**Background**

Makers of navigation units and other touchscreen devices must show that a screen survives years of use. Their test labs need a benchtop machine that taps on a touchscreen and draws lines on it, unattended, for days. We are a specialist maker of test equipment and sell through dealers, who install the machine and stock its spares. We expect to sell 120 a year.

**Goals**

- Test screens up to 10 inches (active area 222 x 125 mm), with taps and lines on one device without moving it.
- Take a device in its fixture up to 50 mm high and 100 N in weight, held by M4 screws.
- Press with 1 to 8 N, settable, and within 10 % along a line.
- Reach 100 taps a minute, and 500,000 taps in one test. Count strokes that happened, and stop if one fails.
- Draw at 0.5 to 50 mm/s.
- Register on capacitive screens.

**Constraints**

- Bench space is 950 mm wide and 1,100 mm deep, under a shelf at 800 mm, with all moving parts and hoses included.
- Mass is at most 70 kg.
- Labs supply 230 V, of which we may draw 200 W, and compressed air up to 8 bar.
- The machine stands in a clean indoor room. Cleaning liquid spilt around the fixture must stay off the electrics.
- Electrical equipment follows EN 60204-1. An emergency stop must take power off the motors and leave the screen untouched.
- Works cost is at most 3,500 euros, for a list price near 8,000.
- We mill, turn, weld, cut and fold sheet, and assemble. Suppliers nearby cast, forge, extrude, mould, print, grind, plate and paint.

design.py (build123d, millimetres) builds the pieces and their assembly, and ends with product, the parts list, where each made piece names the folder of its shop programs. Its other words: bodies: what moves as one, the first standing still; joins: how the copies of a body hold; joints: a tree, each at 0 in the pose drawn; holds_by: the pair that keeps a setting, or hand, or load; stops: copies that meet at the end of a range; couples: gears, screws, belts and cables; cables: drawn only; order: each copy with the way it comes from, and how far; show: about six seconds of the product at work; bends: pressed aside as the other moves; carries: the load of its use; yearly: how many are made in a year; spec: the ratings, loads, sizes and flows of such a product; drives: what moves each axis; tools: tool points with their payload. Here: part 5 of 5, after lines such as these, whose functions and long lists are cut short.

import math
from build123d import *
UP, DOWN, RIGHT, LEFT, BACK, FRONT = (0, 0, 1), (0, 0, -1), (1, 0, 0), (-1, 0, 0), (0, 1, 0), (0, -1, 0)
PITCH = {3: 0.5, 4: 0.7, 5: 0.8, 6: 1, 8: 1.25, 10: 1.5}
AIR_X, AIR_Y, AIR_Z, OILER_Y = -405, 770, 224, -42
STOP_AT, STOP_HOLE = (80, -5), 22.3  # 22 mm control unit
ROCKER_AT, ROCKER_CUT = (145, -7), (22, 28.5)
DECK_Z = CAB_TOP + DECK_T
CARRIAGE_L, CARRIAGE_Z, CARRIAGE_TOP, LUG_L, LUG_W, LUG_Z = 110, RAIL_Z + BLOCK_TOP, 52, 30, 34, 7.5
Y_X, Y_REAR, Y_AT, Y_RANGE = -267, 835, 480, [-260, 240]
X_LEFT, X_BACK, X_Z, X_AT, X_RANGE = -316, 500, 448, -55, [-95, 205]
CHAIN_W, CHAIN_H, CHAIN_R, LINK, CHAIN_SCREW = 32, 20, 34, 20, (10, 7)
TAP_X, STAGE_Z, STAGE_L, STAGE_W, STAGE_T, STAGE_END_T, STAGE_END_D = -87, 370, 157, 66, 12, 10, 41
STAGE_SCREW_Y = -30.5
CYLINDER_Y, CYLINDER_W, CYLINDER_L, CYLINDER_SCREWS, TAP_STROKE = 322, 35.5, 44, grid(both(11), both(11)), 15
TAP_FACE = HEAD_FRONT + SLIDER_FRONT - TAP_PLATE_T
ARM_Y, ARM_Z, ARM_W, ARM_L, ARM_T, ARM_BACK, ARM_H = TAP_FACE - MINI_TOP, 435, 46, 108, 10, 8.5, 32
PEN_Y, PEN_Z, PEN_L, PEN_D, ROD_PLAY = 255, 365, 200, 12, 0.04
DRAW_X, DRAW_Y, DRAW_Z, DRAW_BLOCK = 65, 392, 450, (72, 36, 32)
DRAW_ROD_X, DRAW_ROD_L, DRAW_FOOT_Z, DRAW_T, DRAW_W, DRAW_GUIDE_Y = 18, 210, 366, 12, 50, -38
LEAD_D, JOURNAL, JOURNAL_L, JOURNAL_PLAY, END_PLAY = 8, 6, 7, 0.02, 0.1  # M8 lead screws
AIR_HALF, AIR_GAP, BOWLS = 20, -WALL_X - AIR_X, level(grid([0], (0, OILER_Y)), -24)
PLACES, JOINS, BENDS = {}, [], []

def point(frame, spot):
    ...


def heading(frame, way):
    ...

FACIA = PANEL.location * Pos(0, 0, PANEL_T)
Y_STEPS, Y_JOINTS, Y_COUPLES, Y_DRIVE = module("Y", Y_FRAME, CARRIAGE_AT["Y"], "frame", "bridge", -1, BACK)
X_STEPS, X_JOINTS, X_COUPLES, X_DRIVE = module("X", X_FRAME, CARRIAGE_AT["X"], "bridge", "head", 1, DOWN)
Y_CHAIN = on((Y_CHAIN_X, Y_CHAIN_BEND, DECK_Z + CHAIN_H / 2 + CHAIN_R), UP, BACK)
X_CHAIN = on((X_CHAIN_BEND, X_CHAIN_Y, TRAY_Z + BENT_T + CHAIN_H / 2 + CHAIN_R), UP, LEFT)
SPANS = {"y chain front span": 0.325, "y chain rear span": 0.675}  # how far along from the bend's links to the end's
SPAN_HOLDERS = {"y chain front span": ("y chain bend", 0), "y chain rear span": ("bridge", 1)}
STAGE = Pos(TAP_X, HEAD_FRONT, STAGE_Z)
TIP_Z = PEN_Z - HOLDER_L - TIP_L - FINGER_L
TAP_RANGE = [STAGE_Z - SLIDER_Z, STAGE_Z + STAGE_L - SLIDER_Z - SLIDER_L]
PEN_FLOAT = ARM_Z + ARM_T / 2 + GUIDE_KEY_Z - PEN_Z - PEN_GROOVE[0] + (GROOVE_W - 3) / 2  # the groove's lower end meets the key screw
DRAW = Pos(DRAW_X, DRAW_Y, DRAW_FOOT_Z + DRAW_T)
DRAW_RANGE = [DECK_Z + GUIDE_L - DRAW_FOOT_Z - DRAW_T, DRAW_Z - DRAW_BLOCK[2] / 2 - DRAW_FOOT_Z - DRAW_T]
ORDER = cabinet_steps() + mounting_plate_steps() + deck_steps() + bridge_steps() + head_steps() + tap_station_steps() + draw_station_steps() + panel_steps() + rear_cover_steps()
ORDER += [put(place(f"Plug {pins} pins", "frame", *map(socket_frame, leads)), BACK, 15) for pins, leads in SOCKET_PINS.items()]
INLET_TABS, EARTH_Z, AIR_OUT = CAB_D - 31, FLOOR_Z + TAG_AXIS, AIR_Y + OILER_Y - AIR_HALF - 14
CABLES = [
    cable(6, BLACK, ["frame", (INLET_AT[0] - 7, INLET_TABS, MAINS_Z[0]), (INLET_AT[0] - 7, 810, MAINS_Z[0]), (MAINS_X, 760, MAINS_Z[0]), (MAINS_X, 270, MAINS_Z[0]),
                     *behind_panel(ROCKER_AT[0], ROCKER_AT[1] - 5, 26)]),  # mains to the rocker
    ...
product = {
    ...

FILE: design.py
    "joints": [
        {"name": "y", "type": "slide", "on": "frame", "moves": "bridge", "at": [Y_X, Y_AT, DECK_Z + CARRIAGE_Z], "axis": BACK, "range": Y_RANGE},  # from sensor to sensor
        {"name": "x", "type": "slide", "on": "bridge", "moves": "head", "at": [X_AT, X_BACK - CARRIAGE_Z, X_Z], "axis": RIGHT, "range": X_RANGE},
        *Y_JOINTS, *X_JOINTS,
        {"name": "y chain bend", "type": "slide", "on": "frame", "moves": "y chain bend", "at": point(Y_CHAIN, (0, 0, 0)), "axis": BACK},
        *[{"name": body, "type": "slide", "on": holder, "moves": body, "at": point(Y_CHAIN, (0, 0, CHAIN_R)), "axis": BACK} for body, (holder, _) in SPAN_HOLDERS.items()],
        {"name": "x chain bend", "type": "slide", "on": "bridge", "moves": "x chain bend", "at": point(X_CHAIN, (0, 0, 0)), "axis": RIGHT},
        {"name": "tap knob", "type": "hinge", "on": "head", "moves": "tap knob", "at": point(STAGE, (0, STAGE_SCREW_Y, STAGE_L)), "axis": UP},
        {"name": "tap height", "type": "slide", "on": "head", "moves": "tap slide", "at": point(STAGE, (0, -STAGE_T, 40)), "axis": UP, "range": TAP_RANGE},
        {"name": "tap", "type": "slide", "on": "tap slide", "moves": "tap arm", "at": [TAP_X, TAP_FACE, ARM_Z], "axis": DOWN, "range": [0, TAP_STROKE]},
        {"name": "pen float", "type": "slide", "on": "tap arm", "moves": "pen", "at": [TAP_X, PEN_Y, ARM_Z], "axis": UP, "range": [0, PEN_FLOAT], "holds_by": "load"},
        {"name": "draw height", "type": "slide", "on": "head", "moves": "draw slide", "at": [DRAW_X, DRAW_Y, DRAW_Z], "axis": UP, "range": DRAW_RANGE},
        {"name": "draw knob", "type": "hinge", "on": "draw slide", "moves": "draw knob", "at": point(DRAW, (0, 0, DRAW_ROD_L)), "axis": UP},
        {"name": "stop", "type": "slide", "on": "frame", "moves": "stop", "at": point(FACIA, (*STOP_AT, 11)), "axis": heading(FACIA, DOWN), "range": [0, 5],
         "holds_by": ["Stop button collar-1", "Stop button head-1"]},
        {"name": "rocker", "type": "hinge", "on": "frame", "moves": "rocker", "at": point(FACIA, (*ROCKER_AT, 1)), "axis": LEFT, "range": [0, 16],
         "holds_by": ["Rocker housing-1", "Rocker-1"]},
    ],
    "stops": [
        {"joint": "tap height", "at": TAP_RANGE[0], "between": ["Stage slider-1", "Stage end plate-2"]},
        {"joint": "tap height", "at": TAP_RANGE[1], "between": ["Stage slider-1", "Stage end plate-1"]},
        {"joint": "tap", "at": 0, "between": ["Cylinder rod-1", "Cylinder body-1"]},
        {"joint": "tap", "at": TAP_STROKE, "between": ["Cylinder rod-1", "Cylinder body-1"]},
        {"joint": "draw height", "at": DRAW_RANGE[0], "between": ["Pen guide-2", "Deck-1"]},
        {"joint": "draw height", "at": DRAW_RANGE[1], "between": ["Draw foot-1", "Draw block-1"]},
        {"joint": "pen float", "at": 0, "between": ["Collar pad-1", "Pen guide-1"]},
        {"joint": "pen float", "at": PEN_FLOAT, "between": ["Pen rod-1", "Countersunk screw M3x8-1"]},
    ],
    "couples": [
        *Y_COUPLES, *X_COUPLES,
        *[{"follows": f"{axis.lower()} chain bend", "drive": axis.lower(), "ratio": 0.5, "cable": True} for axis in "YX"],
        *[{"follows": body, "drive": "y", "ratio": round((SPANS[body] - start) / 2, 4), "cable": True} for body, (_, start) in SPAN_HOLDERS.items()],
        {"follows": "tap height", "drive": "tap knob", "ratio": -PITCH[LEAD_D] / 360, "between": ["Stage slider-1", "Tap lead screw-1"]},
        {"follows": "draw height", "drive": "draw knob", "ratio": PITCH[LEAD_D] / 360, "between": ["Draw block-1", "Draw lead screw-1"]},
    ],
    # hands stay off the deck while it runs.
    "drives": [Y_DRIVE, X_DRIVE, {"joint": "tap", "by": ["Cylinder body-1", "Cylinder rod-1"], "rated": 70, "peak": 94, "speed": 100}],  # 20 bore at 3 bar: pull and push
    "tools": [{"on": "Finger-1", "at": [TAP_X, PEN_Y, TIP_Z], "payload_kg": 0.8}],
    "bends": BENDS,
    "cables": CABLES,
    "order": ORDER,
    "show": [
        {"move": {"y": 190}, "seconds": 1},
        {"move": {"tap": TAP_STROKE}, "seconds": 0.25}, {"move": {"tap": 0}, "seconds": 0.25}, {"move": {"tap": TAP_STROKE}, "seconds": 0.25},
        {"move": {"x": 200}, "seconds": 1.2}, {"move": {"y": 20}, "seconds": 1}, {"move": {"x": 0}, "seconds": 1.2},
        {"move": {"tap": 0}, "seconds": 0.25}, {"move": {"y": 0}, "seconds": 0.8},
    ],
    "carries": [{"on": ["Deck-1"], "newtons": 100}],  # a navigation unit in its fixture
    "spec": {
        "grams": 61300,
        "volts": 230, "watts": 200,
        "loads": [{"on": "Pen collar-1", "newtons": 8, "way": DOWN}],
        "flows": [{"of": "air", "bar": 8, "in": [AIR_X, AIR_Y + AIR_HALF + 26, AIR_Z], "out": [AIR_X, AIR_OUT, AIR_Z], "bore": 3}],
    },
}
